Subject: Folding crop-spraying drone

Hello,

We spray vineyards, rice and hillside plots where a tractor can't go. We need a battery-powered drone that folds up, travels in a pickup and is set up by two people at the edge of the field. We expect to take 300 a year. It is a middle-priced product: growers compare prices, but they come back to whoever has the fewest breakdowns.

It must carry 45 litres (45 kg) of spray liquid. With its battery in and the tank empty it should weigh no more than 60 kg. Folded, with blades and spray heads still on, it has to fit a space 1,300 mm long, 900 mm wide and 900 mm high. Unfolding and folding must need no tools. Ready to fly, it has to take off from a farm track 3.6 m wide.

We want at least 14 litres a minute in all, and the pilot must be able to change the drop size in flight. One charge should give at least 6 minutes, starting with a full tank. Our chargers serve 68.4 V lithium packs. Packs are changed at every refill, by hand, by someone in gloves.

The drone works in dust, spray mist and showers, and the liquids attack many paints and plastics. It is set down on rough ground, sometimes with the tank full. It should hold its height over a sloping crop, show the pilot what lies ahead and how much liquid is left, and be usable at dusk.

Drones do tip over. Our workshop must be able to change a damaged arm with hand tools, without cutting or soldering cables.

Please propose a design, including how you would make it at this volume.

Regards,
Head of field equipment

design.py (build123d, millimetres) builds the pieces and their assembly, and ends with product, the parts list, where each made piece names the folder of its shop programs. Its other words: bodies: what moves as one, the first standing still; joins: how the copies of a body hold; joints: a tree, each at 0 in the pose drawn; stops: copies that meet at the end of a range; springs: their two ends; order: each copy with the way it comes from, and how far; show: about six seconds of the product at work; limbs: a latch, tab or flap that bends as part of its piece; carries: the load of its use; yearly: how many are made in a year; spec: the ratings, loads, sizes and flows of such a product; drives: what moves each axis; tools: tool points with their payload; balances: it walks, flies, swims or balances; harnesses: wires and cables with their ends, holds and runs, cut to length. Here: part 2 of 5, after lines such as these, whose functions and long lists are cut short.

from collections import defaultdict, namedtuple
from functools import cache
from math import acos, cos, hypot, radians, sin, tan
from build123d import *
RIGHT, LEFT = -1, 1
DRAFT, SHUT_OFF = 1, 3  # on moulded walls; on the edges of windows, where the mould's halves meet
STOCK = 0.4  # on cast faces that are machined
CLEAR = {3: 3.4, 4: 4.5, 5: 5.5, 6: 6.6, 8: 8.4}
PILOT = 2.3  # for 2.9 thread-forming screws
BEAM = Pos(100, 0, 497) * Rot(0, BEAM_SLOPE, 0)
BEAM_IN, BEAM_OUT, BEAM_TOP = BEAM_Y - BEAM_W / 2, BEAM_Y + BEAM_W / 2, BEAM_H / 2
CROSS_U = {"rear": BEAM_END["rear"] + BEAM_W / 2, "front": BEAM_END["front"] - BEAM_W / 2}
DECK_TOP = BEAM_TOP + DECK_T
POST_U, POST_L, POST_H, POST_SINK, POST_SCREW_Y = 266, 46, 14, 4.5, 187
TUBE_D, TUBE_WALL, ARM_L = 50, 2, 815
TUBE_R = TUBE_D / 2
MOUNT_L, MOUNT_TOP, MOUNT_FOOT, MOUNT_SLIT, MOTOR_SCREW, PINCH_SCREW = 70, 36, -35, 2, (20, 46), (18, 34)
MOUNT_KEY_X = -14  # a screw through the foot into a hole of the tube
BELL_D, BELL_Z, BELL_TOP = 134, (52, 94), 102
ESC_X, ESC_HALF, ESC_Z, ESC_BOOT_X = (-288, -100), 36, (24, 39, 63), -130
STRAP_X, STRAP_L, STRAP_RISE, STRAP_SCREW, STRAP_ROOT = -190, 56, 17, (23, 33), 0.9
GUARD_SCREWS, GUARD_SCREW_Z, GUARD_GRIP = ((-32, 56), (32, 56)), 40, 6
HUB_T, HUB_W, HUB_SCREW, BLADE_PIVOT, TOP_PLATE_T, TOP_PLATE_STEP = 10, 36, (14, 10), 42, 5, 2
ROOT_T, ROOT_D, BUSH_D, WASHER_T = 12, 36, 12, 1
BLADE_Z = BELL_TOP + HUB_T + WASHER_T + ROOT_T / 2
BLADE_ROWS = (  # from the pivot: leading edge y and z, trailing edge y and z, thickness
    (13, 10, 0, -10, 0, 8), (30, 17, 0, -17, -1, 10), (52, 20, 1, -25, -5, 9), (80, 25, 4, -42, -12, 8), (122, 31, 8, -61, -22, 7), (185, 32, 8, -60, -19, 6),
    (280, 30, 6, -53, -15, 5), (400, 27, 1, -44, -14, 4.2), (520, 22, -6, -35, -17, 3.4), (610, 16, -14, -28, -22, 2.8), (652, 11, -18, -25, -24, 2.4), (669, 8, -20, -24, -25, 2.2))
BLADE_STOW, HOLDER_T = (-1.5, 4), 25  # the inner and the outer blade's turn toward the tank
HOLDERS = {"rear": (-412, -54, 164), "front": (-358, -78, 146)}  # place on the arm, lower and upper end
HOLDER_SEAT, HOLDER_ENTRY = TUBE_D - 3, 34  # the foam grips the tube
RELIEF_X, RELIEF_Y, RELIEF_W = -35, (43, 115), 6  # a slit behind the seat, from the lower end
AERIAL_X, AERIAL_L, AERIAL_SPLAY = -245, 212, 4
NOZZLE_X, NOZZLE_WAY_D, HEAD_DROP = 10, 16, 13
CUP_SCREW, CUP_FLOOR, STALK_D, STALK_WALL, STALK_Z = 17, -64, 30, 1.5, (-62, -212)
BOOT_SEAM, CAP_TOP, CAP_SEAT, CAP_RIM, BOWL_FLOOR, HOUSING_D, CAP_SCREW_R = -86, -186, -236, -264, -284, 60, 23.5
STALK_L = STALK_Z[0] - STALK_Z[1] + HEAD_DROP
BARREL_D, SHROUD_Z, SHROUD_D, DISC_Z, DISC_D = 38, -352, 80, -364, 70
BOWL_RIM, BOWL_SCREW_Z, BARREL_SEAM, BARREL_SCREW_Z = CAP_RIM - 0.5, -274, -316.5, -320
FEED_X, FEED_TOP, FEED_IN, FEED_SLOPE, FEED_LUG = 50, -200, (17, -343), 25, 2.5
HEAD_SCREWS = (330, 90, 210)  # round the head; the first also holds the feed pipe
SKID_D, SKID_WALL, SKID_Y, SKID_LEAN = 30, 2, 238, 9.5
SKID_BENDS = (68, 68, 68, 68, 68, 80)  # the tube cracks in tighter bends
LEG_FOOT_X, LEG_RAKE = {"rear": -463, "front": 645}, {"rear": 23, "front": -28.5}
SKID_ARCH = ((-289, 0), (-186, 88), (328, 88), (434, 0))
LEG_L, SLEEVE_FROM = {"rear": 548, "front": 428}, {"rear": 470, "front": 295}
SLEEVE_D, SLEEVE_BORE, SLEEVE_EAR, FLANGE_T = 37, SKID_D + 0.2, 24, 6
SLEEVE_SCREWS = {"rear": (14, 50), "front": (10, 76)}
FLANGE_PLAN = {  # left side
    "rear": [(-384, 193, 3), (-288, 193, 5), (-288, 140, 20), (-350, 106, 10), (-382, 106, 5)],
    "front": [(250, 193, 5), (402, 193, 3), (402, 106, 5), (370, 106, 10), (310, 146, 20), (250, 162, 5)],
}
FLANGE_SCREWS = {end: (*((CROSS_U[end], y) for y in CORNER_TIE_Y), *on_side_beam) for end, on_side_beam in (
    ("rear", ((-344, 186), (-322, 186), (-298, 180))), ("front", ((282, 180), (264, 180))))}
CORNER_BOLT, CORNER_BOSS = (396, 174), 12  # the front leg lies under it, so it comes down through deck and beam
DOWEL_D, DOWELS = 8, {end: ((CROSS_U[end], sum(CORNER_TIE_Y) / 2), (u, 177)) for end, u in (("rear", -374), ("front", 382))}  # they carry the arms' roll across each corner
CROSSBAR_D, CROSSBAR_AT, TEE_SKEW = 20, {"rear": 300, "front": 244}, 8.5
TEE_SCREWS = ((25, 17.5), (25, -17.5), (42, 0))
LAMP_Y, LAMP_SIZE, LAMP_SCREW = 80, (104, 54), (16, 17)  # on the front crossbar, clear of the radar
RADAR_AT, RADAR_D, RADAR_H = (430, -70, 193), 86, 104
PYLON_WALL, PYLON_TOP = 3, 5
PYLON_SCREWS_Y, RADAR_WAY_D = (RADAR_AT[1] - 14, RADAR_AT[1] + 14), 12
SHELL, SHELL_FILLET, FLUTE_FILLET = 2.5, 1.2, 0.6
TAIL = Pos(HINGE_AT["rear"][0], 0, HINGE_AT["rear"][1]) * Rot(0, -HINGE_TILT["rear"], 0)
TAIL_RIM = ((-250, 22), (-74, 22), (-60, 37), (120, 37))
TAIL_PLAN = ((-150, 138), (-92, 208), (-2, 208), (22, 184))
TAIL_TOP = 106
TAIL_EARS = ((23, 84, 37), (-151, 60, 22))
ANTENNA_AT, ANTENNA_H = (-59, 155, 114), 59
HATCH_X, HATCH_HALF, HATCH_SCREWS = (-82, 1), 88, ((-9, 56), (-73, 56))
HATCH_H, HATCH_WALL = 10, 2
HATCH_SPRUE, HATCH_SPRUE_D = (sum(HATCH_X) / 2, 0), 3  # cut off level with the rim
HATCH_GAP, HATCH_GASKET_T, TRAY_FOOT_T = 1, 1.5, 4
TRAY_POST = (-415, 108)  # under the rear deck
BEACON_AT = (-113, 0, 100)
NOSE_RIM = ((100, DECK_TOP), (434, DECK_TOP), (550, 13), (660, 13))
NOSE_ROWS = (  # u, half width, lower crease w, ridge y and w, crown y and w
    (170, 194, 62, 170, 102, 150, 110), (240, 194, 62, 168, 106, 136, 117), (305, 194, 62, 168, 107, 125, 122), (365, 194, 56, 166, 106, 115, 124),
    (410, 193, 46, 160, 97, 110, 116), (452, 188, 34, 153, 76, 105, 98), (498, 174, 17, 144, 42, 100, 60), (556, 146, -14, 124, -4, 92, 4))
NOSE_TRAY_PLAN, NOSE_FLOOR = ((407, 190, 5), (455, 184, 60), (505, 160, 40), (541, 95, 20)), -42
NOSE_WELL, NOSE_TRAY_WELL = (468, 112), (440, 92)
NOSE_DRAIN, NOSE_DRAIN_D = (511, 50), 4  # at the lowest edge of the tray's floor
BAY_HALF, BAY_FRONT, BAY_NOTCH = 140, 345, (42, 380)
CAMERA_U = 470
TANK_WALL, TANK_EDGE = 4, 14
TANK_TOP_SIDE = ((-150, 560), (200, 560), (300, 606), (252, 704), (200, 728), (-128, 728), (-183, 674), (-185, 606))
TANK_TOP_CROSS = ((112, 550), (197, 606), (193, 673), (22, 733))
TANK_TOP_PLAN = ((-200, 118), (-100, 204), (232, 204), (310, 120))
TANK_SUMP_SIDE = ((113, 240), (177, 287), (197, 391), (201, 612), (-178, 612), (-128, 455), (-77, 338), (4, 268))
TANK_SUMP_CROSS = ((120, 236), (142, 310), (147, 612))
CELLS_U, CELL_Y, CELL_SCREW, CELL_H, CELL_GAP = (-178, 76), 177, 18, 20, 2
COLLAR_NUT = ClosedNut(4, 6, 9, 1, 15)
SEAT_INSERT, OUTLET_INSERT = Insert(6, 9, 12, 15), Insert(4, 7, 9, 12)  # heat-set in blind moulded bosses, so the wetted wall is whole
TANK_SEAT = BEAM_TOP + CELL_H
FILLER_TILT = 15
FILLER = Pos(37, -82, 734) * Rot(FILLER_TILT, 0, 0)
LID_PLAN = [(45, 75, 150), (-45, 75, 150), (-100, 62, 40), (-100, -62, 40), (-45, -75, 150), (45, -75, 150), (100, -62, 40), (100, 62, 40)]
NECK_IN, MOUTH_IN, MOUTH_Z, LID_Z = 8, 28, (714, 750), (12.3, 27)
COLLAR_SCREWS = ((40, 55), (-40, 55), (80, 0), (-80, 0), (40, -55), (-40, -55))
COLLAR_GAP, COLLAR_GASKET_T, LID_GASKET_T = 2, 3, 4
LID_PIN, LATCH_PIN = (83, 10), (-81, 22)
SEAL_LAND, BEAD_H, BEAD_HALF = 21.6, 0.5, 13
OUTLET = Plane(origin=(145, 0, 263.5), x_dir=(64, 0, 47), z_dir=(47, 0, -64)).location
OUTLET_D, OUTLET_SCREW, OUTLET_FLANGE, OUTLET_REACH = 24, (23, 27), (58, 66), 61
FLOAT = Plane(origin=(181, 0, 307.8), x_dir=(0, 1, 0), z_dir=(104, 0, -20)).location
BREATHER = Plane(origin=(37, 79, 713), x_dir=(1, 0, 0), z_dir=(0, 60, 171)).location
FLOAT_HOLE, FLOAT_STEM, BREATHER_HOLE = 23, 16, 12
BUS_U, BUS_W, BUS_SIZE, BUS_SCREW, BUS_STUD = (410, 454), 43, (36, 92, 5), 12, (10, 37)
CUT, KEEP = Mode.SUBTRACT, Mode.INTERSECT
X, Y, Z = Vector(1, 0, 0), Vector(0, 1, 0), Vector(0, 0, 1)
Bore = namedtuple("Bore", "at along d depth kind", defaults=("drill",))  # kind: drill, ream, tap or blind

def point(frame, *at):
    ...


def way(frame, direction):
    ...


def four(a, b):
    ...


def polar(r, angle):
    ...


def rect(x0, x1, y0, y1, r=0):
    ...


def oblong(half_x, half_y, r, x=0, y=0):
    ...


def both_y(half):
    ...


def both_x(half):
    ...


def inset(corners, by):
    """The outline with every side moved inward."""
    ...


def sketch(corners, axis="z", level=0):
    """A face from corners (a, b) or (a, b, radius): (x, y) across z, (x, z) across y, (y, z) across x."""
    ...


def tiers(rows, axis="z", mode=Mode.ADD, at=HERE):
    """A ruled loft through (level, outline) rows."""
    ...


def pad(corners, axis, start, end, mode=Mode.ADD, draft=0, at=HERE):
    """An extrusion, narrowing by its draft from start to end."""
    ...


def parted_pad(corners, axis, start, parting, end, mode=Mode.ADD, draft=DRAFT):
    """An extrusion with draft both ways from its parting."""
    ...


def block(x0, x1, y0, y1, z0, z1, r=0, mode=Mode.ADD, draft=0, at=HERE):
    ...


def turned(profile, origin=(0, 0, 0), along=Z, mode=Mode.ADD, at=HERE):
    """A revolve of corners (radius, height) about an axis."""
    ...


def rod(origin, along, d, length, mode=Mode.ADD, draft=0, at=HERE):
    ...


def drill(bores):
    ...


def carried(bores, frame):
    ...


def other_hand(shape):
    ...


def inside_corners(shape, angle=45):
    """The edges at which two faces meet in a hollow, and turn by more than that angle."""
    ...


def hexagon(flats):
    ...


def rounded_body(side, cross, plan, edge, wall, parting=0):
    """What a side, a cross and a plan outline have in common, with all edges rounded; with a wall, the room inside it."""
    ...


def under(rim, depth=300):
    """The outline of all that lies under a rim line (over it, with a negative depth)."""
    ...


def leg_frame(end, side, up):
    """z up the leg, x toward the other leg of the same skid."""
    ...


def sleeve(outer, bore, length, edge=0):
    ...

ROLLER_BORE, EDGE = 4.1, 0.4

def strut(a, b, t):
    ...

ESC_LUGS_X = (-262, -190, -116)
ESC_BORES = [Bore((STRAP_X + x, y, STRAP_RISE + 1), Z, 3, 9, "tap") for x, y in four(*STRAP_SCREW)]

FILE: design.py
def make_controller_case():
    (x0, x1), (low, seam, _) = ESC_X, ESC_Z
    with BuildPart() as case:
        block(x0, x1, -ESC_HALF + 3, ESC_HALF - 3, seam, low, 8, draft=6)
        block(x0 + 10, x1 - 8, -20, 20, 17, low)
        block(STRAP_X - STRAP_L / 2, STRAP_X + STRAP_L / 2, -ESC_HALF - 2, ESC_HALF + 2, STRAP_RISE + 1, low + 4, 3)
        with Locations(*[(x, k * (ESC_HALF - 2), seam - 5) for x in ESC_LUGS_X for k in (-1, 1)]):
            Cylinder(5.5, 10)
        rod((x0, 0, 0), X, TUBE_D, x1 - x0, CUT)
        rod((ESC_BOOT_X, 0, low + 2), -Z, 21, 22)  # lead boot
        drill(ESC_BORES)
    return case.part


def make_controller_heat_sink():
    (x0, x1), (_, seam, top) = ESC_X, ESC_Z
    with BuildPart() as sink:
        block(x0, x1, -ESC_HALF + 6, ESC_HALF - 6, seam, top - 9, 6)
        block(x0, x0 + 32, -ESC_HALF + 2, ESC_HALF - 2, seam, top, 8, draft=4)
        for x in range(x0 + 37, x1 - 2, 7):
            pad(both_x([(ESC_HALF, seam), (ESC_HALF - 1, top, 4)]), "x", x, x + 1.6)
        with Locations(*[(x, k * (ESC_HALF - 2), seam + 4) for x in ESC_LUGS_X for k in (-1, 1)]):
            Cylinder(7, 8)
            with Locations((0, 0, 4)):
                Cylinder(2.4, 3, mode=CUT)
        for k in (-1, 1):  # position light
            pad(rect(x0 + 10, x0 + 20, seam + 6, top - 2, 3), "y", k * 28, k * ESC_HALF)
    return sink.part


def trough(r, top, draft=DRAFT):
    """A U of radius r whose sides lean out by the draft."""
    foot = r * tan(radians(45 - draft / 2))
    return both_x([(foot + (top + r) * tan(radians(draft)), top), (foot, -r, r)])


def strap(d, length, rise, screw, ribs, root=0):
    """A saddle strap under a tube along x, with its flanges' faces at rise."""
    r, t = d / 2, 2.5
    with BuildPart() as piece:
        pad(trough(r + t, max(rise, 1)), "x", -length / 2, length / 2)
        for x in ribs:
            tiers([(x + step, trough(r + t + high, max(rise, 1))) for step, high in ((-3.2, -0.5), (-0.7, 1.6), (0.7, 1.6), (3.2, -0.5))], "x")
        block(-length, length, -screw[1] - 5, screw[1] + 5, rise, rise - 4, draft=DRAFT)
        pad(trough(r, rise + 5, SHUT_OFF), "x", -length, length, CUT)
        block(-length / 2 + 0.1, length / 2 - 0.1, -2 * d, 2 * d, rise, -d, mode=KEEP, draft=DRAFT)
        if root:
            fillet(inside_corners(piece.part), root)
        drill([Bore((x, y, rise), -Z, CLEAR[3], 4) for x, y in four(*screw)])
    return piece.part


def make_controller_strap():
    return strap(TUBE_D, STRAP_L, STRAP_RISE, STRAP_SCREW, (-23, -8, 8, 23), STRAP_ROOT)


def guard_plan(x0, x1, half, neck):
    return both_y([(x0, neck, 5), (-72, neck + 0.3 * (half - neck), 40), (-30, half, 50), (x1 - 42, half, 0.55 * half), (x1, 0.4 * half, 0.4 * half)])


GUARD_ROWS = {  # z, inner end, outer end, half width, half width at the inner end
    "rear": ((-42, -104, 88, 48, 27), (-26, -104, 98, 64, 34), (28, -104, 95, 82, 46), (52, -104, 93, 82, 46), (58, -104, 90, 79, 44), (65, -104, 85, 74, 41)),
    "front": ((-52, -160, 86, 46, 26), (-26, -160, 92, 62, 34), (20, -160, 89, 82, 47), (52, -160, 88, 82, 47), (58, -160, 85, 79, 45), (65, -160, 80, 74, 42)),
}
GUARD_SIDE = {
    "rear": [(-110, -31), (-52, -31, 20), (-34, -41, 20), (38, -41, 30), (58, -33, 20), (110, -31), (110, 59), (-72, 59, 8), (-82, 64, 8), (-110, 64)],
    "front": [(-170, -29), (-72, -29, 6), (-52, -47, 8), (46, -47, 12), (60, -39, 6), (72, -48, 8), (110, -48), (110, 59), (-72, 59, 8), (-80, 64, 8), (-90, 64, 6), (-100, 44), (-102, 23, 4), (-170, 23)],
}


@cache
def guard_room(end):
    """What a guard leaves free for motor, mount, tube, controller, leads and hose"""
    with BuildPart() as room:
        rod((0, 0, 48), Z, BELL_D + 6, 20)
        rod((0, 0, MOUNT_TOP - 0.5), Z, 121, 14)
        rod((-170, 0, 0), X, TUBE_D, 170)
        pad([(0, MOUNT_FOOT - 0.5), (24, MOUNT_FOOT - 0.5), (41, -13), (41, 12), (53, 24), (53, 37), (0, 37)], "x", -MOUNT_L / 2 - 0.5, MOUNT_L / 2 + 0.5)
        pad(rect(-170, ESC_X[1] + 1, 16, 70), "y", ESC_HALF - 1, 0, draft=-SHUT_OFF)
        pad(rect(ESC_X[1], -50, 35.5, 50), "y", 16, 0, draft=-SHUT_OFF)
        for x, y in GUARD_SCREWS:
            block(x - 6.5, x + 6.5, 0, y, MOUNT_TOP - 0.5, 49)
        if end == "rear":
            rod((NOZZLE_X, 0, MOUNT_FOOT + 1), -Z, 74, 20)
            pad([(30, 22), (62, 22, 20), (82, -10), (82, -50), (52, -50), (52, -23), (30, -23)], "y", 16, 0, draft=-SHUT_OFF)
        else:
            rod((MOUNT_KEY_X, 0, MOUNT_FOOT + 1), -Z, 11, 7)
    return room.part


@cache
def guard(end):
    """The half of a motor's foam guard on +y."""
    with BuildPart() as foam:
        tiers([(z, guard_plan(*plan)) for z, *plan in GUARD_ROWS[end]])
        pad(GUARD_SIDE[end], "y", 0, 100, KEEP)
        if end == "rear":  # scooped flank with two ribs
            flank = Pos(0, 70, 26) * Rot(-21, 0, 0)
            pad([(-80, -80), (-66, -8, 26), (6, -4, 40), (54, -52), (54, -80)], "y", 0, 30, CUT, -22, flank)
            for x in (-20, -5):
                pad(strut((x + 4, -1), (x - 6, -19), 7), "y", -1, 4, draft=22, at=flank)
        else:  # the flank steps in under a crease that rises toward the controller
            flank = Pos(0, 70, 8) * Rot(-25, 0, 0)
            pad([(-90, -80), (-90, 8), (-40, 6, 30), (58, -48), (58, -80)], "y", 0, 30, CUT, -26, flank)
        add(guard_room(end), mode=CUT)
        for x, y in GUARD_SCREWS:
            drill([Bore((x, y, GUARD_SCREW_Z), Y, 6.5, GUARD_GRIP)])
            rod((x, y + GUARD_GRIP - 1, GUARD_SCREW_Z), Y, 11.5, 40, CUT, -2)
    return foam.part


def make_guard_bush():
    with BuildPart() as bush:
        turned([(2.1, 0), (3, 0), (3, GUARD_GRIP - 1), (5.5, GUARD_GRIP - 1), (5.5, GUARD_GRIP), (2.1, GUARD_GRIP)])
    return bush.part


def make_rear_guard_a():
    return guard("rear")


def make_rear_guard_b():
    return other_hand(guard("rear"))


def make_front_guard_a():
    return guard("front")


def make_front_guard_b():
    return other_hand(guard("front"))


HUB_BORES = [Bore((0, 0, HUB_T), -Z, 12.1, HUB_T, "ream"), *(Bore((0, k * BLADE_PIVOT, HUB_T), -Z, 8, HUB_T, "tap") for k in (-1, 1)),
             *(Bore((x, y, HUB_T), -Z, CLEAR[4], HUB_T) for x, y in four(*HUB_SCREW))]


def make_blade_hub(drilled=True):
    with BuildPart() as hub:
        with BuildSketch():
            SlotCenterToCenter(2 * BLADE_PIVOT, HUB_W + 2, rotation=90)
        extrude(amount=HUB_T)
        if drilled:
            drill(HUB_BORES)
    return hub.part


TOP_PLATE_BORES = [Bore((0, k * BLADE_PIVOT, TOP_PLATE_T), -Z, CLEAR[8], TOP_PLATE_T) for k in (-1, 1)]


def make_blade_clamp(drilled=True):
    with BuildPart() as plate:
        for width, high in ((HUB_W, TOP_PLATE_T - TOP_PLATE_STEP), (HUB_W - 10, TOP_PLATE_T)):
            with BuildSketch():
                SlotCenterToCenter(2 * BLADE_PIVOT, width, rotation=90)
            extrude(amount=high)
        with BuildSketch(Plane.XY.offset(TOP_PLATE_T)):
            SlotOverall(60, 14, rotation=90)
        extrude(amount=-TOP_PLATE_STEP, mode=CUT)
        if drilled:
            drill(TOP_PLATE_BORES)
    return plate.part


WAVE_GAP = 0.7
BUSH_SHANK, BUSH_BORE, BUSH_L = BUSH_D - 0.2, 8.2, ROOT_T + 2 * WASHER_T + WAVE_GAP


def make_blade_bush():  # the screw clamps through it, and a wave washer gives the blade its friction
    return sleeve(BUSH_SHANK, BUSH_BORE, BUSH_L, EDGE)


def make_blade_washer():
    return sleeve(ROOT_D - 2, BUSH_D + 0.2, WASHER_T)


def aerofoil(x, lead_y, lead_z, trail_y, trail_z, t):
    lead, trail = Vector(x, lead_y, lead_z), Vector(x, trail_y, trail_z)
    land, over = 0.45, min(0.5 + x / 300, 0.85)
    skin = lambda share, k: [lead + (trail - lead) * f + Z * (k * (land + (t - 2 * land) * share * h)) for f, h in ((0, 0), (0.08, 0.6), (0.3, 1), (0.65, 0.68), (1, 0))]
    top, bottom = skin(over, 1), skin(1 - over, -1)
    steps = [0, 0.12, 0.34, 0.67, 1]
    return Face(Wire([Edge.make_spline(top, parameters=steps), Edge.make_line(top[-1], bottom[-1]), Edge.make_spline(bottom, parameters=steps), Edge.make_line(bottom[0], top[0])]))


@cache
def make_blade_ccw():
    tip = BLADE_ROWS[-1]
    with BuildPart() as blade:
        loft([aerofoil(*row) for row in BLADE_ROWS])
        pad([(tip[0] - 26, 20), (tip[0] + 2, -30), (tip[0] + 20, -30), (tip[0] + 20, 20)], "z", -40, 10, CUT)  # raked tip
        with BuildPart():  # root
            parted_pad(both_y([(-ROOT_D / 2, ROOT_D / 2, 17.5), (12, ROOT_D / 2, 20), (44, 8, 6)]), "z", -ROOT_T / 2, 0, ROOT_T / 2, draft=2)
            pad(both_y([(-30, 7), (12, 7), (46, 1)]), "y", -30, 30, KEEP)
        drill([Bore((0, 0, ROOT_T), -Z, BUSH_D, 2 * ROOT_T)])
    return blade.part


def make_blade_cw():
    return other_hand(make_blade_ccw())


def blade_holder(end, drilled=True):
    """Drawn flat: x toward the beam, y up. It is pushed on from outside, by its two slits."""
    _, low, high = HOLDERS[end]
    with BuildPart() as holder:
        pad(both_x([(44, low, 14), (44, 52, 20), (73, 82, 14), (73, high, 10)]), "z", 0, HOLDER_T)
        block(-61, 61, 92, high - 16, 0, HOLDER_T, 5, CUT)
        Hole(HOLDER_SEAT / 2)
        if drilled:
            with BuildSketch(), Locations((RELIEF_X, low + sum(RELIEF_Y) / 2)):
                SlotCenterToCenter(RELIEF_Y[1] - RELIEF_Y[0], RELIEF_W, 90)
            extrude(amount=HOLDER_T, mode=CUT)
        block(0, 80, BLADE_Z - 15, BLADE_Z + 4, 0, HOLDER_T, mode=CUT)
        pad(both_y([(0, HOLDER_ENTRY / 2), (32, HOLDER_ENTRY / 2), (45, TUBE_R)]), "z", 0, HOLDER_T, CUT)
    return holder.part


def make_rear_blade_holder():
    return blade_holder("rear")


def make_front_blade_holder():
    return blade_holder("front")


def make_whip_aerial():
    with BuildPart() as aerial:
        pad(both_x([(11, -14), (11, -28), (5, -38)]), "y", -9, 9)
        pad(both_x([(26.5, -6), (20, -22, 20), (5, -36)]), "x", -5, 5)
        turned([(0, 30), (6.5, 30), (6.5, 62), (8, 64), (8, 76), (6.5, 78), (5, TUBE_R + AERIAL_L, 2), (0, TUBE_R + AERIAL_L)], along=-Z)
        rod((-20, 0, 0), X, TUBE_D, 40, CUT)
    return aerial.part


# ---------------------------------------------------------------- nozzle
def make_nozzle_cup():
    r = STALK_D / 2 + 0.05
    with BuildPart() as cup:
        turned([(36, MOUNT_FOOT), (35.5, -44), (33, -47), (31.5, CUP_FLOOR, 4), (r + 3, CUP_FLOOR), (r + 2.6, -92), (r + 0.3, -92), (r, STALK_Z[0]), (11, STALK_Z[0]), (11, -59.5), (r + 3, -59.5), (r + 4, -61.5),
                (29.2, -61.5, 2), (30.6, -46), (33.1, -43), (33.5, MOUNT_FOOT)])
        for x, y in four(CUP_SCREW, CUP_SCREW):
            rod((x, y, -62), Z, 7.6, MOUNT_FOOT + 62, draft=0.6)
            rod((x, y, MOUNT_FOOT), -Z, 3.9, MOUNT_FOOT - CUP_FLOOR, CUT, 0.6)
    return cup.part


def make_stalk_boot():
    stalk, spigot = (0.95 * d / 2 for d in (STALK_D, STALK_D + 5.6))  # stretched on by 5 %
    with BuildPart() as boot:
        turned([(spigot + 0.2, CUP_FLOOR), (20, CUP_FLOOR), (20.4, -74), (22.4, -82), (22.6, BOOT_SEAM), (22, BOOT_SEAM - 1), (21.8, -95, 2), (stalk, -95), (stalk, -92), (spigot - 0.2, -92)])
    return boot.part


def make_nozzle_stalk():
    return sleeve(STALK_D, STALK_D - 2 * STALK_WALL, STALK_L)


def cap_skin(wall):
    r, mouth, floor = HOUSING_D / 2, (STALK_D + 0.65) / 2 + wall, STALK_Z[1] - wall
    crown = [(mouth, CAP_TOP - wall, wall / 2)] if wall else [(18.5, CAP_TOP), (mouth, CAP_TOP)]
    stalk_seat = [(mouth - (CAP_TOP - STALK_Z[1]) * tan(radians(0.6)), floor), (0, floor)]
    with BuildPart() as skin:
        turned([(0, CAP_RIM - wall), (r - wall, CAP_RIM - wall), (r - 1.2 - wall, CAP_TOP - 13 - wall / 2, 12 - wall), *crown, *stalk_seat])
        for a in HEAD_SCREWS:  # flutes for the screws
            pad(inset([(CAP_SCREW_R - 3, -3, 2.9), (40, -3), (40, 3), (CAP_SCREW_R - 3, 3, 2.9)], -wall * 0.8), "z", CAP_SEAT - wall, CAP_TOP, CUT, -0.6, Rot(0, 0, a))
    return skin.part


CAP_SCREWS = [polar(CAP_SCREW_R, a) for a in HEAD_SCREWS]
CAP_VENT = oblong(6, 1, 0.9, -8, CAP_RIM + 7)


def make_nozzle_cap():
    with BuildPart() as cap:
        add(cap_skin(0))
        add(cap_skin(2), mode=CUT)
        fillet(inside_corners(cap.part).filter_by(lambda edge: round(edge.center().Z, 2) not in (CAP_SEAT, STALK_Z[1])), FLUTE_FILLET)  # screw heads and stalk fill their seats
        pad(CAP_VENT, "y", -HOUSING_D, -20, CUT)
        drill([Bore((0, 0, STALK_Z[1]), -Z, 22, 3), *(Bore((x, y, CAP_SEAT), -Z, CLEAR[3], 3) for x, y in CAP_SCREWS)])
    return cap.part


def radial(r, z, d, depth, kind="drill"):
    return [Bore((*polar(r, a), z), (*polar(-1, a), 0), d, depth, kind) for a in HEAD_SCREWS]


BOWL_R = HOUSING_D / 2 - 0.12
BOWL_BORES = radial(BOWL_R, BOWL_SCREW_Z, CLEAR[3], 3)


def make_nozzle_bowl(drilled=True):
    r = HOUSING_D / 2
    with BuildPart() as bowl:
        turned([(r, BOWL_RIM), (r - 0.3, BOWL_FLOOR, 5), (15.7, BOWL_FLOOR), (15.7, BOWL_FLOOR + 2), (r - 2.3, BOWL_FLOOR + 2, 3), (r - 2, BOWL_RIM)])
        if drilled:
            drill(BOWL_BORES)
    return bowl.part


FEED_WAY = Vector(cos(radians(FEED_SLOPE)), 0, sin(radians(FEED_SLOPE)))
FEED_MOUTH = Vector(FEED_IN[0], 0, FEED_IN[1])
BARREL_BORES = [*radial(BARREL_D / 2 - 0.39, BARREL_SCREW_Z, CLEAR[3], 4)[1:], Bore(FEED_MOUTH + FEED_WAY * 6, -FEED_WAY, 10, 11)]


def make_nozzle_barrel(drilled=True):
    r, rim = BARREL_D / 2, SHROUD_D / 2
    with BuildPart() as barrel:
        turned([(r - 1.1, BOWL_FLOOR), (r - 0.77, BARREL_SEAM), (r - 0.47, BARREL_SEAM), (r - 0.1, SHROUD_Z, 1.5), (rim - 4, SHROUD_Z - 1.5, 3), (rim - 0.05, SHROUD_Z - 5.7), (rim, SHROUD_Z - 7), (rim - 2.6, SHROUD_Z - 7), (rim - 5, SHROUD_Z - 4), (r - 2.7, SHROUD_Z - 2.5), (r - 3.4, BOWL_FLOOR)])
        for a in (45, 135, 225, 315):  # heads on the shroud
            rod((*polar(28, a), SHROUD_Z - 1.5), Z, 5, 2, draft=10)
        if drilled:
            drill(BARREL_BORES)
    return barrel.part


DISC_SHAFT_END, DISC_SHAFT_FLAT = DISC_Z + 3, 0.5  # two flats drive the disc


def shaft_with_flats(d, z0, z1, mode=Mode.ADD):
    with BuildSketch(Plane.XY.offset(z0), mode=Mode.PRIVATE) as section:
        Circle(d / 2)
        Rectangle(d - 2 * DISC_SHAFT_FLAT, 2 * d, mode=KEEP)
    extrude(section.sketch, z1 - z0, mode=mode)


def make_spray_disc():
    r = DISC_D / 2
    with BuildPart() as disc:
        turned([(0, DISC_Z), (12, DISC_Z), (r, DISC_Z + 2), (r, DISC_Z + 3.4), (12, DISC_Z + 2.2), (5.6, DISC_Z + 2.6), (5.2, DISC_Z + 9), (0, DISC_Z + 9)])
        with Locations((0, 0, DISC_Z + 3.5)), PolarLocations(23, 18):  # vanes that carry the liquid to the rim
            Box(20, 1.2, 2.8)
        shaft_with_flats(6.05, DISC_SHAFT_END, DISC_Z + 10, CUT)
        drill([Bore((0, 0, DISC_Z), Z, CLEAR[3], 4)])
    return disc.part


NOZZLE_MOTOR_BORES = [*(Bore((x, y, CAP_SEAT - 2), -Z, 3, 8, "tap") for x, y in CAP_SCREWS), *radial(27.6, BOWL_SCREW_Z, 3, 8, "tap"), *radial(15.5, BARREL_SCREW_Z, 3, 6, "tap")[1:]]


def make_nozzle_motor():
    with BuildPart() as motor:
        turned([(0, CAP_SEAT - 2), (27.6, CAP_SEAT - 2), (27.6, BOWL_FLOOR + 2, 4), (15.5, BOWL_FLOOR + 2), (15.5, -328), (3.05, -328), (3.05, -290), (0, -290)])
        turned([(27.3, CAP_SEAT), (29, CAP_SEAT), (29, CAP_RIM), (27.3, CAP_RIM)], mode=CUT)
        drill(NOZZLE_MOTOR_BORES)
    return motor.part


NOZZLE_SHAFT_BORES = [Bore((0, 0, DISC_SHAFT_END), Z, 3, 8, "tap")]


def make_nozzle_motor_shaft():
    with BuildPart() as shaft:
        shaft_with_flats(6, DISC_SHAFT_END, -340)
        rod((0, 0, -340), Z, 6, 50)
        drill(NOZZLE_SHAFT_BORES)
    return shaft.part


VALVE_THREAD, SADDLE_Z = 14, -226  # M14 x 1.5
FEED_RUN = (FEED_X - FEED_IN[0]) / FEED_WAY.X
FEED_KNEE = FEED_MOUTH + FEED_WAY * FEED_RUN
FEED_SEAM = FEED_KNEE.Z + 13
FEED_CORES = [Bore((FEED_X, 0, FEED_TOP), -Z, 12.4, 60), Bore((FEED_X, 0, FEED_SEAM), Z, 11, FEED_TOP - 60 - FEED_SEAM)]
SADDLE_CORE = Bore((HOUSING_D / 2 - 4, 0, SADDLE_Z), X, 18, FEED_X - HOUSING_D / 2 + 2)
SPOUT_CORES = [Bore(FEED_MOUTH - FEED_WAY * 2, FEED_WAY, 7.4, FEED_RUN + 21), Bore((FEED_X - 2.5, 0, FEED_SEAM + 3), Y.cross(FEED_WAY), 10, 16)]
FEED_BORES = [Bore((FEED_X, 0, FEED_TOP), -Z, VALVE_THREAD, 10, "tap"), Bore(BOWL_BORES[0].at, -Vector(BOWL_BORES[0].along), CLEAR[3], FEED_LUG)]
SPOUT_TAPER = 9


def core_out(cores, mode=CUT, draft=0.6):
    for core in cores:
        rod(core.at, core.along, core.d, core.depth, mode, draft)


def weld_step(play):  # it centres the spout on the pipe
    return [(8.5, FEED_SEAM - 1.5), (7.3 + play, FEED_SEAM - 1.5), (6.5 + play, FEED_SEAM), (0, FEED_SEAM)]


def make_feed_pipe(drilled=True):
    web = HOUSING_D / 2 + 0.3
    barrel = [(0, FEED_TOP), (10, FEED_TOP), (10, -240, 3), (8.5, -243, 3), *weld_step(0.1)]
    with BuildPart() as pipe:
        rod((FEED_X + 15, 0, SADDLE_Z), -X, 24, SADDLE_CORE.depth + 16)  # hollow saddle that steadies it on the cap, blended into the near half
        turned(barrel, (FEED_X, 0, 0))
        fillet(pipe.edges(Select.NEW), 1.5)
        split(bisect_by=Plane.YZ.offset(FEED_X), keep=Keep.BOTTOM)
        turned(barrel, (FEED_X, 0, 0))
        pad([(web + 5, BOWL_SCREW_Z - 6), (FEED_X, BOWL_SCREW_Z - 6), (FEED_X, SADDLE_Z - 11), (web, SADDLE_Z - 11), (web, BOWL_SCREW_Z + 8), (web + 5, BOWL_SCREW_Z + 8)], "y", -1.5, 1.5)
        fillet(pipe.edges(Select.NEW).filter_by(lambda edge: abs(edge.center().Y) > 1.4), 1)
        core_out([SADDLE_CORE])
        fillet(inside_corners(pipe.part).sort_by(SortBy.LENGTH)[-1], 1)
        rod((0, 0, SADDLE_Z - 15), Z, HOUSING_D + 0.4, 30, CUT)
        block(BOWL_R, BOWL_R + FEED_LUG, -5.5, 18.5, BOWL_SCREW_Z - 6, BOWL_SCREW_Z + 6, at=Rot(0, 0, HEAD_SCREWS[0]))
        core_out(FEED_CORES)
        if drilled:
            drill(FEED_BORES)
    return pipe.part


def make_feed_spout():
    """Welded to the feed pipe by ultrasound."""
    with BuildPart() as spout:
        turned([(0, -2), (4.9, -2), (4.9, 6), (6.5, 6.3), (6.5, FEED_RUN + 16), (3, FEED_RUN + 23), (0, FEED_RUN + 23)], FEED_MOUTH, FEED_WAY)
        turned([(0, FEED_KNEE.Z), (5, FEED_KNEE.Z), (8.5, FEED_KNEE.Z + 7), *weld_step(0)], (FEED_X, 0, 0))
        core_out(SPOUT_CORES[:1])
        core_out(SPOUT_CORES[1:], draft=SPOUT_TAPER)
    return spout.part


FITTING_H = 20


def make_check_valve():  # it keeps the tank from draining through the nozzle; its poppet is left out
    with BuildPart() as fitting:
        turned([(0, -8), (VALVE_THREAD / 2, -8), (VALVE_THREAD / 2, 0), (10.5, 0), (10.5, FITTING_H - 2), (8, FITTING_H), (0, FITTING_H)])
        pad(hexagon(24), "z", 6, FITTING_H - 3)
        Hole(4)
    return fitting.part


# ---------------------------------------------------------------- landing gear
def skid_corners():
    top = lambda end: (LEG_FOOT_X[end] + LEG_L[end] * sin(radians(LEG_RAKE[end])), LEG_L[end] * cos(radians(LEG_RAKE[end])))
    return [Vector(x, 0, z) for x, z in (top("rear"), (LEG_FOOT_X["rear"], 0), *SKID_ARCH, (LEG_FOOT_X["front"], 0), top("front"))]


def make_skid():
    corners = skid_corners()
    with BuildPart() as skid:
        with BuildLine():
            FilletPolyline(*corners, radius=SKID_BENDS)
        with BuildSketch(Plane(origin=corners[0], z_dir=corners[1] - corners[0])):
            Circle(SKID_D / 2)
            Circle(SKID_D / 2 - SKID_WALL, mode=CUT)
        sweep()
    return skid.part

def leg_socket_bores(end):
    """Of the left socket."""
    beam = leg_frame(end, LEFT, SLEEVE_FROM[end]).inverse() * BEAM
    out = 1 if end == "rear" else -1
    bores = carried([*(Bore((*p, -BEAM_TOP), -Z, CLEAR[6], FLANGE_T) for p in FLANGE_SCREWS[end]),
                     *(Bore((*p, -BEAM_TOP), -Z, DOWEL_D + 0.02, deep, "ream") for p, deep in zip(DOWELS[end], (FLANGE_T, CORNER_BOSS if end == "front" else FLANGE_T))),
                     *([Bore((*CORNER_BOLT, -BEAM_TOP), -Z, 6, CORNER_BOSS, "tap")] if end == "front" else [])], beam)
    for z in SLEEVE_SCREWS[end]:
        bores += [Bore((SLEEVE_EAR, out * 6, z), Y * -out, CLEAR[4], 4.8, "blind"), Bore((SLEEVE_EAR, -out * 8, z), Y * out, 4, 6.5, "tap")]
    return bores


@cache
def leg_socket(end, drilled):
    """The left socket: a slit sleeve under a flange that also ties beam and crossbeam."""
    beam = leg_frame(end, LEFT, SLEEVE_FROM[end]).inverse() * BEAM
    depth, out = LEG_L[end] - SLEEVE_FROM[end], 1 if end == "rear" else -1
    with BuildPart() as socket:
        turned([(0, 0), (SLEEVE_D / 2 - 1, 0), (SLEEVE_D / 2, 1), (SLEEVE_D / 2, 220), (0, 220)])
        pad(rect(0, SLEEVE_EAR + 5.5, -out * 8, out * 6, 1.5), "z", 0, 220)
        block(-600, 600, 0, 400, -BEAM_TOP - 1, 200, mode=CUT, at=beam)
        stock = 0 if drilled else STOCK
        extrude(Pos(Z * (stock / way(beam, Z).Z)) * beam * sketch(FLANGE_PLAN[end], "z", -BEAM_TOP), (FLANGE_T + stock) / way(beam, Z).Z, dir=-Z)
        if end == "front":
            u, y = CORNER_BOLT
            tiers([(-BEAM_TOP - 1, rect(u - 17, u + 5.5, y - 9, y + 9, 4)), (-BEAM_TOP - CORNER_BOSS, rect(u - 7, u + 7, y - 6.5, y + 9, 4))], at=beam)
        turned([(0, 0), (SLEEVE_BORE / 2 + 0.8, 0), (SLEEVE_BORE / 2 - stock, 0.8 + stock), (SLEEVE_BORE / 2 - stock, depth), (0, depth)], mode=CUT)
        block(0, 40, -1.5, 1.5, 0, SLEEVE_SCREWS[end][1] + 14, mode=CUT)
        rod((0, 0, depth), Z, SKID_D - 6, 80, CUT)
        if drilled:
            drill(leg_socket_bores(end))
    return socket.part


def make_rear_left_leg_socket(drilled=True):
    return leg_socket("rear", drilled)


def make_front_left_leg_socket(drilled=True):
    return leg_socket("front", drilled)


def make_rear_right_leg_socket(drilled=True):
    return other_hand(leg_socket("rear", drilled))


def make_front_right_leg_socket(drilled=True):
    return other_hand(leg_socket("front", drilled))


def crossbar_half(end):
    return leg_frame(end, LEFT, CROSSBAR_AT[end]).position.Y


CROSSBAR_WALL, CROSSBAR_GAP = 1.5, 18


def crossbar_bores(end):
    return [Bore((0, k * (crossbar_half(end) - TEE_SCREWS[2][0]), CROSSBAR_D / 2), -Z, CLEAR[4], CROSSBAR_D) for k in (-1, 1)]


def crossbar(end):
    half = round(crossbar_half(end) - CROSSBAR_GAP)
    with BuildPart() as bar:
        turned(rect(CROSSBAR_D / 2 - CROSSBAR_WALL, CROSSBAR_D / 2, -half, half), along=Y)
        drill(crossbar_bores(end))
    return bar.part


def make_rear_crossbar():
    return crossbar("rear")


def make_front_crossbar():
    return crossbar("front")


TEE_LEG, TEE_GAP, TEE_WEB, TEE_BOSS = Vector(*polar(1, 90 - TEE_SKEW)), 0.5, 4.5, 14


def tee_skin(wall, past=0):
    with BuildPart() as skin:
        turned([(0, -27 - past), (SKID_D / 2 + wall, -26 - past), (SKID_D / 2 + wall, 26 + past), (0, 27 + past)], along=TEE_LEG)
        turned([(0, 0), (CROSSBAR_D / 2 + wall, 0), (CROSSBAR_D / 2 + wall, 52 + past), (0, 53 + past)], along=X)
    return skin.part


@cache
def make_tee_half_a():
    """x along the crossbar, y up, z away from the joint face."""
    with BuildPart() as tee:
        add(tee_skin(3))
        pad([(5, 24), (30, 24, 5), (46, 8), (46, -8), (30, -24, 5), (0, -24)], "z", 0, TEE_WEB, draft=2)
        rod((*TEE_SCREWS[2], 0), Z, 11, TEE_BOSS, draft=2)
        add(tee_skin(0, 5), mode=CUT)
        split(bisect_by=Plane.XY.offset(TEE_GAP))
        with Locations(*TEE_SCREWS):
            Hole(CLEAR[4] / 2)
    return tee.part


def make_tee_half_b():
    return other_hand(make_tee_half_a())


LAMP_BORES = [Bore((x, y, 1), Z, 3, 9, "tap") for x, y in four(*LAMP_SCREW)]


def make_lamp():
    """x along the crossbar, z the way it shines."""
    half_l, half_w = (v / 2 for v in LAMP_SIZE)
    with BuildPart() as lamp:
        block(-half_l, half_l, -half_w, half_w, 28, 41, 5)
        block(-half_l + 4, half_l - 4, -half_w + 4, half_w - 4, 40, 41, 2, CUT)
        block(-21, 21, -22, 22, 1, 13, 3)
        block(-14, 14, -18, 18, 11, 28)
        with Locations((0, 0, 25)), GridLocations(8, 0, 12, 1):
            Box(2, 2 * half_w - 4, 6)
        with Locations((0, 0, 40)), GridLocations(16, 24, 5, 2):
            Cone(2, 6, 4, align=(Align.CENTER, Align.CENTER, Align.MAX), mode=CUT)
        rod((-half_l, 0, 0), X, CROSSBAR_D, 2 * half_l, CUT)
        drill(LAMP_BORES)
    return lamp.part


def make_lamp_strap():
    return strap(CROSSBAR_D, 42, 0, LAMP_SCREW, (-8, 8))


PYLON_PLAN = [(-50, -47, 40), (66, -47, 30), (66, 47, 30), (-50, 47, 40)]
PYLON_SCREWS = [(x, k * 46.9) for x in (-4, 30) for k in (-1, 1)]
PYLON_WELLS = ((-42, 0, 32), (-11, 26, 66), (-11, -26, 66))
PYLON_BORES = [Bore((x, y, 9), Y * (-y / abs(y)), CLEAR[4], 4) for x, y in PYLON_SCREWS]
PYLON_BEAM = Pos(RADAR_AT).inverse() * BEAM
PYLON_TOP_BORES = carried([Bore((CROSS_U["front"], y, -BEAM_TOP), -Z, d, PYLON_TOP) for y, d in zip((*PYLON_SCREWS_Y, RADAR_AT[1]), (CLEAR[5], CLEAR[5], RADAR_WAY_D))], PYLON_BEAM)
RADAR_BORES = [Bore(Vector(b.at) + b.along * 3, b.along, 4, 10, "tap") for b in PYLON_BORES]


@cache
def pylon_skin(wall):
    with BuildPart() as skin:
        tiers([(z, inset(plan, wall * 1.05)) for z, plan in ((-1, PYLON_PLAN), (26, inset(PYLON_PLAN, 0.5)), (103, [(12, -36, 14), (64, -35, 14), (64, 35, 14), (12, 36, 14)]),
                                                                 (225, [(24, -29, 10), (62, -28, 10), (62, 28, 10), (24, 29, 10)]))])
        block(300, 500, -200, 100, -BEAM_TOP - PYLON_TOP * wall / PYLON_WALL, 50, mode=CUT, at=PYLON_BEAM)
        pad(inset(rect(-60, -4, -19, 19, 5), -wall), "z", 44 - wall, 120, CUT, -2)  # pocket in the sloping back
        for x, y, z in PYLON_WELLS:
            rod((x, y, z - wall), Z, 6.5 + 2 * wall, 30, CUT, -2)
    return skin.part


def make_radar_pylon(drilled=True):
    with BuildPart() as pylon:
        add(pylon_skin(0))
        add(pylon_skin(PYLON_WALL), mode=CUT)
        tiers([(43, rect(-26, -2, -2, 2, 0.5)), (55, rect(-25, -2, -1.8, 1.8, 0.5)), (80, rect(-5, -1.5, -1.4, 1.4, 0.5))])
        split(bisect_by=Plane.XY)
        well_floors = [Vector(well) for well in PYLON_WELLS]
        fillet(inside_corners(pylon.part).filter_by(lambda edge: edge.geom_type != GeomType.CIRCLE or edge.arc_center not in well_floors), PYLON_WALL / 2)
        if drilled:
            drill(PYLON_BORES + PYLON_TOP_BORES)
    return pylon.part


def make_radar():
    with BuildPart() as radar:
        turned([(0, 0), (RADAR_D / 2, 0), (RADAR_D / 2 - 1, -RADAR_H, 8), (0, -RADAR_H)])
        pad(PYLON_PLAN, "z", -3, 0)
        pad(inset(PYLON_PLAN, 3.3), "z", 0, 16, draft=1.1)
        drill(RADAR_BORES)
    return radar.part


# ---------------------------------------------------------------- covers
def tail_ears(up):
    """The ears by which the rear cover and its tray are bolted together."""
    for x, y, z in TAIL_EARS:
        for k in (-1, 1):
            pad(oblong(9.5, 8, 4, x - 2.5 * x / abs(x), k * y), "z", z, z + 3 * up, draft=DRAFT)
            drill([Bore((x, k * y, z), Z * up, CLEAR[4], 3)])


@cache
def rear_cover_skin(wall):
    x, y, top = ANTENNA_AT
    with BuildPart() as skin:
        add(rounded_body([(-142, -10), (15, -10), (12, 90), (3, TAIL_TOP), (-86, TAIL_TOP), (-138, 70)], [(203, -10), (200, 57), (168, 86), (104, TAIL_TOP + 1)], TAIL_PLAN, 7, wall, -20))
        pad(inset(rect(-131, -70, -62, 62, 14), wall), "z", 60, BEACON_AT[2] - wall, draft=4)
        for k in (-1, 1):
            pad(inset(oblong(10, 8, 2, HATCH_X[1] + 12, k * HATCH_SCREWS[0][1]), -wall), "z", TAIL_TOP - 12 - wall, TAIL_TOP + 2, CUT, -4)  # the hatch's pockets run on down the front
            tiers([(64, inset(oblong(31, 22, 16, x + 5, k * y), wall)), (top - wall, inset(oblong(22, 17, 13, x, k * y), wall))])
    return skin.part


HATCH_PLAN = rect(*HATCH_X, -HATCH_HALF, HATCH_HALF, 9)
HATCH_OPENING = rect(HATCH_X[0] + 17, HATCH_X[1] - 18, -HATCH_HALF + 14, HATCH_HALF - 14, 8)


def make_rear_cover():
    with BuildPart() as cover:
        add(rear_cover_skin(0))
        pad(under(TAIL_RIM), "y", -250, 250, CUT)
        tail_ears(1)
        add(rear_cover_skin(SHELL), mode=CUT)
        fillet(inside_corners(cover.part), SHELL_FILLET)
        pad(HATCH_OPENING, "z", TAIL_TOP - 5, TAIL_TOP + 1, CUT)
        for x, y in both_y(HATCH_SCREWS):
            rod((x, y, TAIL_TOP - 1), -Z, 6.5, 8, draft=DRAFT)
            fillet(cover.edges(Select.NEW), SHELL_FILLET / 2)
            rod((x, y, TAIL_TOP), Z, 6.5, HATCH_GAP, draft=5)
            drill([Bore((x, y, TAIL_TOP + HATCH_GAP), -Z, PILOT, 9 + HATCH_GAP)])
        drill([Bore(BEACON_AT, -Z, 10.2, 3), *(Bore((x, y, ANTENNA_AT[2]), -Z, 10.2, 3) for x, y in both_y([ANTENNA_AT[:2]]))])
    return cover.part


def hatch_hollow():
    (x0, x1), low, roof = HATCH_X, -HATCH_WALL, HATCH_H - HATCH_WALL
    raised = lambda edge: edge.center().Z > low + 0.01
    with BuildPart() as hollow:
        pad([(x0 - 6, low), (x1 - 1.5, low), (x1 - 6.5, roof), (x0 + 23, roof)], "y", -110, 110)
        pad(both_x([(HATCH_HALF + 11, low), (HATCH_HALF - 35, roof)]), "x", -110, 110, KEEP)
        fillet(hollow.edges().filter_by(raised), 3)
        with BuildPart(mode=CUT):  # under the screw pockets, and the sprue's stub
            for x, y in both_y(HATCH_SCREWS):
                pad(oblong(19, 11, 4, x + (11 if x > -40 else -11), y), "z", low, 12, draft=-18)
            rod((*HATCH_SPRUE, low), Z, HATCH_SPRUE_D, 12, draft=-DRAFT)
        fillet(hollow.edges(Select.NEW).filter_by(raised), HATCH_WALL / 2)
        pad(inset(HATCH_PLAN, HATCH_WALL + 0.3), "z", 0, roof, KEEP, 5)
    return hollow.part


def make_hatch():
    with BuildPart() as hatch:
        tiers([(0, HATCH_PLAN), (3, inset(HATCH_PLAN, 0.5)), (HATCH_H, rect(HATCH_X[0] + 22, HATCH_X[1] - 5, -HATCH_HALF + 34, HATCH_HALF - 34, 7))])
        for x, y in both_y(HATCH_SCREWS):  # screw pockets, open to the edge
            pad(oblong(12, 9, 2, x + (6 if x > -40 else -6), y), "z", 2, 12, CUT, -20)
        fillet(inside_corners(hatch.part), HATCH_WALL / 2)
        add(hatch_hollow(), mode=CUT)
        drill([Bore((x, y, 0), Z, 3.2, 3) for x, y in both_y(HATCH_SCREWS)])
    return hatch.part


def make_hatch_gasket():
    with BuildPart() as gasket:
        pad(HATCH_PLAN, "z", 0, HATCH_GASKET_T)
        pad(HATCH_OPENING, "z", 0, HATCH_GASKET_T, CUT)
        with Locations(*both_y(HATCH_SCREWS)):
            Hole(3.3)
    return gasket.part


TAIL_BEAM = TAIL.inverse() * BEAM
TRAY_FEET = both_y([(CROSS_U["rear"], PYLON_SCREWS_Y[1]), TRAY_POST])
REAR_TRAY_BORES = carried([Bore((u, y, -BEAM_TOP), -Z, CLEAR[5], TRAY_FOOT_T) for u, y in TRAY_FEET], TAIL_BEAM)


@cache
def rear_tray_skin(wall):
    with BuildPart() as skin:
        add(rounded_body([(-141, 60), (14, 60), (10, -58), (-112, -58), (-137, -42)], [(202, 60), (197, -34), (170, -59)], [(x - 1, y - 2) for x, y in TAIL_PLAN], 7, wall, 70))
        for u, y in TRAY_FEET:  # wells that reach up to the crossbeam and the posts
            rod((u, y, -BEAM_TOP - TRAY_FOOT_T * (1 - wall / SHELL)), -Z, 16 + wall, 50, CUT, -18, TAIL_BEAM)
    return skin.part


def tray_corners(mode):
    """The corners that beams, hinges and legs take."""
    for k in (-1, 1):
        block(-78, 60, k * 99, k * 260, -60, 60, 8, mode, -SHUT_OFF)


def make_rear_tray(drilled=True):
    with BuildPart() as tray:
        add(rear_tray_skin(0))
        pad(under(TAIL_RIM), "y", -250, 250, KEEP)
        tail_ears(-1)
        add(rear_tray_skin(SHELL), mode=CUT)
        fillet(inside_corners(tray.part), SHELL_FILLET)
        tray_corners(CUT)
        if drilled:
            drill(REAR_TRAY_BORES)
    return tray.part


TRAY_POST_BORES = [Bore((0, 0, k * BEAM_TOP), Z * -k, 5, 12, "tap") for k in (-1, 1)]


def make_tray_post():
    with BuildPart() as post:
        pad(hexagon(10), "z", -BEAM_TOP, BEAM_TOP)
        drill(TRAY_POST_BORES)
    return post.part


def nose_section(k, wall):
    u, half, low, ridge_y, ridge, crown_y, crown = NOSE_ROWS[k]
    a, b = NOSE_ROWS[max(k - 1, 0)], NOSE_ROWS[min(k + 1, len(NOSE_ROWS) - 1)]
    sink = wall * (hypot(1, (b[6] - a[6]) / (b[0] - a[0])) - 1)
    corners = inset(both_x([(half + 1.5, -40), (half - 1, low), (half - 9, (low + ridge) / 2), (ridge_y, ridge), (crown_y, crown)]), wall)
    return sketch([(y, w - sink) for y, w, _ in corners], "x", u)


@cache
def front_cover_skin(wall):
    notch, notch_front = BAY_NOTCH
    with BuildPart() as skin:
        loft([nose_section(k, wall) for k in range(len(NOSE_ROWS))])
        pad(inset([(181, -60), (185, 78), (222, 135), (600, 135), (600, -60)], wall), "y", -220, 220, KEEP)
        pad(inset(both_y([(150, 128), (214, 200), (620, 260)]), wall), "z", -50, 140, KEEP, DRAFT)
        pad(inset(both_y([(100, BAY_HALF - 1.5), (BAY_FRONT, BAY_HALF - 1.5, 8), (BAY_FRONT, notch, 8), (notch_front, notch, 6)]), -wall), "z", -50, 140, CUT, -DRAFT)
        for k in (-1, 1):
            pad(inset(oblong(6.5, 15, 2, POST_U, k * (POST_SCREW_Y + 10)), -wall), "z", BEAM_TOP + POST_H + SHELL - wall, 110, CUT, -3)
            rod((NOSE_WELL[0], k * NOSE_WELL[1], DECK_TOP + SHELL - wall), Z, 10 + 2 * wall, 90, CUT, -2)  # screw well
    return skin.part


POST_ARCH = [(POST_U - 34, 20), (POST_U + 34, 20), (POST_U + 24, BEAM_TOP + POST_H), (POST_U - 24, BEAM_TOP + POST_H)]
FRONT_COVER_SCREWS = [*((*p, DECK_TOP + SHELL) for p in both_y([NOSE_WELL])), *((POST_U, k * POST_SCREW_Y, BEAM_TOP + POST_H + SHELL) for k in (-1, 1))]
SOCKET_ARCH = both_x([(30, 20), (27, BUS_W + 3)])


def front_cover_arches(mode):
    for k in (-1, 1):
        pad(POST_ARCH, "y", k * 170, k * 260, mode)
    pad(SOCKET_ARCH, "x", BAY_NOTCH[1] - 6, BAY_NOTCH[1] + 10, mode)


def make_front_cover():
    over_post = lambda edge: abs(edge.center().X - POST_U) < POST_L and abs(edge.center().Y) > BEAM_IN
    with BuildPart() as cover:
        add(front_cover_skin(0))
        for k in (-1, 1):  # brow over each post
            pad(inset(POST_ARCH, -SHELL), "y", k * 192, k * 196.5)
        add(front_cover_skin(SHELL), mode=CUT)
        with BuildPart(mode=CUT):
            pad(under(NOSE_RIM), "y", -250, 250)
            front_cover_arches(Mode.ADD)
        fillet(inside_corners(cover.part).filter_by(lambda edge: not over_post(edge)), SHELL_FILLET)
        fillet(inside_corners(cover.part).filter_by(over_post), FLUTE_FILLET)
        drill([Bore(at, -Z, CLEAR[4], 3) for at in FRONT_COVER_SCREWS])
    return cover.part


@cache
def front_tray_skin(wall):
    floor = [(u - (u - 407) * 0.2 + 2, y - 16, r) for u, y, r in NOSE_TRAY_PLAN]
    with BuildPart() as skin:
        tiers([(40, inset(both_y(NOSE_TRAY_PLAN), wall - 0.5)), (10, inset(both_y(NOSE_TRAY_PLAN), wall)), (NOSE_FLOOR + wall, inset(both_y(floor), wall * 0.8))])
        for u, y in both_y([NOSE_TRAY_WELL]):
            rod((u, y, BEAM_TOP - SHELL + wall), -Z, 10 + 2 * wall, 90, CUT, -2)
    return skin.part


CAMERA_SCREW_U, CAMERA_HALF, CAMERA_DROP, CAMERA_BRACKET_L, CAMERA_BRACKET_T = 8, 13, 24, 28, 2
CAMERA_WAY_U, CAMERA_WAY_D = 428, 14


def tray_back(mode):
    """The side of the front tray that the crossbeam closes."""
    block(390, 413, -168, 168, NOSE_FLOOR + 12, 50, mode=mode, draft=-SHUT_OFF)


def make_front_tray():
    with BuildPart() as tray:
        add(front_tray_skin(0))
        add(front_tray_skin(SHELL), mode=CUT)
        fillet(inside_corners(tray.part), SHELL_FILLET)
        pad(under(NOSE_RIM), "y", -250, 250, KEEP)
        tray_back(CUT)
        drill([*(Bore((CAMERA_U + k * CAMERA_SCREW_U, 0, NOSE_FLOOR), Z, CLEAR[3], 3) for k in (-1, 1)), Bore((CAMERA_WAY_U, 0, NOSE_FLOOR), Z, CAMERA_WAY_D, 3),
               *(Bore((*p, BEAM_TOP), -Z, CLEAR[4], 3) for p in both_y([NOSE_TRAY_WELL])), *(Bore((*p, NOSE_FLOOR), Z, NOSE_DRAIN_D, 3) for p in both_y([NOSE_DRAIN]))])
    return tray.part


def stud(d, length):
    rod((0, 0, 0), -Z, d, length)


def make_gnss_antenna():
    with BuildPart() as antenna:
        tiers([(0, oblong(19, 14.5, 10)), (ANTENNA_H - 1.5, oblong(15.5, 12, 8, 1)), (ANTENNA_H, oblong(14, 10.5, 6.5, 1))])
        stud(10, 10)
    return antenna.part


def make_status_beacon():
    with BuildPart() as beacon:
        pad(oblong(13, 50, 7), "z", 0, 12, draft=10)
        stud(10, 10)
    return beacon.part


def make_camera_bracket():
    t, half = CAMERA_BRACKET_T, CAMERA_HALF
    with BuildPart() as bracket:
        pad(both_x([(half + t, 0, 2 * t), (half + t, CAMERA_DROP + 7)]), "x", -CAMERA_BRACKET_L / 2, CAMERA_BRACKET_L / 2)
        pad(both_x([(half, t, t), (half, CAMERA_DROP + 7)]), "x", -CAMERA_BRACKET_L / 2, CAMERA_BRACKET_L / 2, CUT)
        drill([Bore((0, -20, CAMERA_DROP), Y, CLEAR[4], 40), *(Bore((k * CAMERA_SCREW_U, 0, 0), Z, CLEAR[3], t) for k in (-1, 1))])
    return bracket.part


def make_camera():
    with BuildPart() as camera:
        pad(rect(-16, 18, -14, 14, 4), "y", -CAMERA_HALF, CAMERA_HALF)
        turned([(0, 18), (10, 18), (10, 30), (8, 30), (7, 28), (0, 29)], along=X)
        drill([Bore((0, -20, 0), Y, 4.2, 40)])
    return camera.part


# ---------------------------------------------------------------- tank and pumps
def over_cells(w):
    return [(u, k * CELL_Y, w) for u in CELLS_U for k in (-1, 1)]


def tank_shoulder(u, wall):
    """It stands on a pair of load cells."""
    back, front = (point(BEAM, u + k * 26, 0, TANK_SEAT) for k in (-1, 1))
    return rounded_body([(back.X, back.Z), (front.X, front.Z), (front.X + 3, 628), (back.X - 3, 628)], [(193, front.Z - 1), (194.6, 630)], None, 8, wall)


def filler_plan(inward):
    return [(FILLER.position.X + x, FILLER.position.Y + y * cos(radians(FILLER_TILT)), r) for x, y, r in inset(LID_PLAN, inward)]


@cache
def tank_skin(wall):
    with BuildPart() as skin:
        pad(inset(filler_plan(NECK_IN), wall - 1.5), "z", 650, 780, draft=DRAFT)
        block(-150, 150, -150, 150, -COLLAR_GAP - wall, 100, mode=CUT, at=FILLER)
        fillet(skin.faces().filter_by(Plane(FILLER)).edges(), 6 - wall)
        for body in (rounded_body(TANK_TOP_SIDE, TANK_TOP_CROSS, TANK_TOP_PLAN, TANK_EDGE, wall, TANK_TOP_CROSS[0][1]), rounded_body(TANK_SUMP_SIDE, TANK_SUMP_CROSS, None, TANK_EDGE, wall),
                     *(tank_shoulder(u, wall) for u in CELLS_U)):
            add(body)
            fillet(skin.edges(Select.NEW), wall + 1)
    return skin.part


TANK_BORES = [*carried([Bore((0, 0, 0), -Z, OUTLET_D, TANK_WALL)], OUTLET),
              *carried([Bore((0, 0, 0), -Z, FLOAT_HOLE, TANK_WALL)], FLOAT), *carried([Bore((0, 0, 0), -Z, BREATHER_HOLE, TANK_WALL)], BREATHER),
              *carried([Bore((x, y, -COLLAR_GAP), -Z, COLLAR_NUT.d, TANK_WALL) for x, y in COLLAR_SCREWS], FILLER)]
TANK_INSERTS = {"Seat insert": (SEAT_INSERT, [BEAM * Pos(at) * Rot(180, 0, 0) for at in over_cells(TANK_SEAT)]),
                "Outlet insert": (OUTLET_INSERT, [OUTLET * Pos(*p) for p in four(*OUTLET_SCREW)])}


@cache
def moulded_tank_skin(wall):
    """The wall grows over the core pin of each insert's pocket."""
    with BuildPart() as skin:
        add(tank_skin(wall))
        for size, places in TANK_INSERTS.values():
            for place in places:
                r, top = size.pocket_d / 2 + wall, size.pocket_depth + wall
                root = [(r + 1.5, -1), (r + 1.5, wall - 0.2), (r, wall + 1.6)] if wall else [(r, -1)]
                turned([(0, -1), *root, (r, top, size.pocket_d / 3 + wall), (0, top)], along=-Z, mode=CUT, at=place)
    return skin.part


def make_tank():
    with BuildPart() as tank:
        add(moulded_tank_skin(0))
        add(moulded_tank_skin(TANK_WALL), mode=CUT)
        pad(filler_plan(MOUTH_IN), "z", *MOUTH_Z, CUT)
        drill([b._replace(at=b.at - b.along, depth=b.depth + 2) for b in TANK_BORES])
    return tank.part


def lug(outline, x0, x1, root):
    """An upright lug of that (y, z) outline, thinning away from its root level."""
    with BuildPart(mode=Mode.PRIVATE) as ear:
        pad(outline, "x", x0, x1)
        parted_pad(rect(x0, x1, -120, 120), "z", root - 30, root, root + 30, KEEP, 0.6)
    add(ear.part)


def along_x(at, d, half):
    return [Bore((k * half, *at), X * -k, d, 5) for k in (-1, 1)]


COLLAR_BORES = along_x(LID_PIN, 3, 30.5)
LID_BORES = along_x(LID_PIN, 3.2, 26) + along_x(LATCH_PIN, 3.2, 14.5)
LATCH_BORES = along_x(LATCH_PIN, 3, 19)


def make_filler_collar(drilled=True):
    with BuildPart() as collar:
        pad(inset(LID_PLAN, 3), "z", 0, 12, draft=DRAFT)
        pad(inset(LID_PLAN, 6), "z", 3, 12, CUT, -DRAFT)
        pad(inset(LID_PLAN, 25.5), "z", 3, SEAL_LAND, draft=DRAFT)  # seal land
        pad(inset(LID_PLAN, 29), "z", 3, SEAL_LAND, CUT, -DRAFT)
        pad(inset(LID_PLAN, 33), "z", 0, 3, CUT, -DRAFT)
        block(-36, 36, LATCH_PIN[0] - 2, -70, 0, 3, 1, draft=DRAFT)  # lip for the latch
        block(-BEAD_HALF, BEAD_HALF, LATCH_PIN[0] - 1.9, LATCH_PIN[0] - 0.1, 0, -BEAD_H, draft=45)  # bead that the hook snaps over
        for x in (-30, 26):
            lug([(70, 0), (LID_PIN[0] + 5.3, 0), (LID_PIN[0] + 5, 15, 4.5), (77.5, 15, 2), (76.5, 11), (70.2, 11)], x, x + 4, 0)
        for x, y in COLLAR_SCREWS:  # feet that stand on the rivet nuts
            rod((x, y, 0), -Z, 8.5, COLLAR_GAP - COLLAR_NUT.flange_t, draft=5)
        drill([Bore((x, y, 3), -Z, CLEAR[4], 5) for x, y in COLLAR_SCREWS] + (COLLAR_BORES if drilled else []))
    return collar.part


def lid_skin(wall):
    low, top = LID_Z
    with BuildPart() as skin:
        tiers([(low - wall, inset(LID_PLAN, wall)), (top - 2 - wall / 2, inset(LID_PLAN, wall + 0.6)), (top - wall, inset(LID_PLAN, wall / 2 + 2.6))])
        for y in (-21, 21):
            pad(inset(oblong(62, 12, 10, 0, y), -wall), "z", top, top - 5 - wall, CUT, 12)
    return skin.part


def make_lid(drilled=True):
    low, top = LID_Z
    with BuildPart() as lid:
        add(lid_skin(0))
        for x in (-25.7, 21.7):
            lug([(73, low), (77.5, low), (78, 5, 3), (LID_PIN[0] + 4.6, 5, 4), (LID_PIN[0] + 5, low), (LID_PIN[0] + 2, 19, 4), (73, 23)], x, x + 4, low)
        for x in (-14, 10):
            lug([(-73, low), (LATCH_PIN[0] - 5, low), (LATCH_PIN[0] - 4.6, top, 4), (-71, top - 0.5)], x, x + 4, low)
        add(lid_skin(SHELL), mode=CUT)
        drill([Bore((k * 86, 0, top), -Z, 4, 3) for k in (-1, 1)] + (LID_BORES if drilled else []))  # drains, outside the seal
    return lid.part


def make_lid_gasket():  # stretched round the lid's two recesses
    with BuildPart() as gasket:
        pad(inset(LID_PLAN, 21), "z", 0, LID_GASKET_T)
        pad(oblong(63.3, 34.3, 11), "z", 0, LID_GASKET_T, CUT)
    return gasket.part
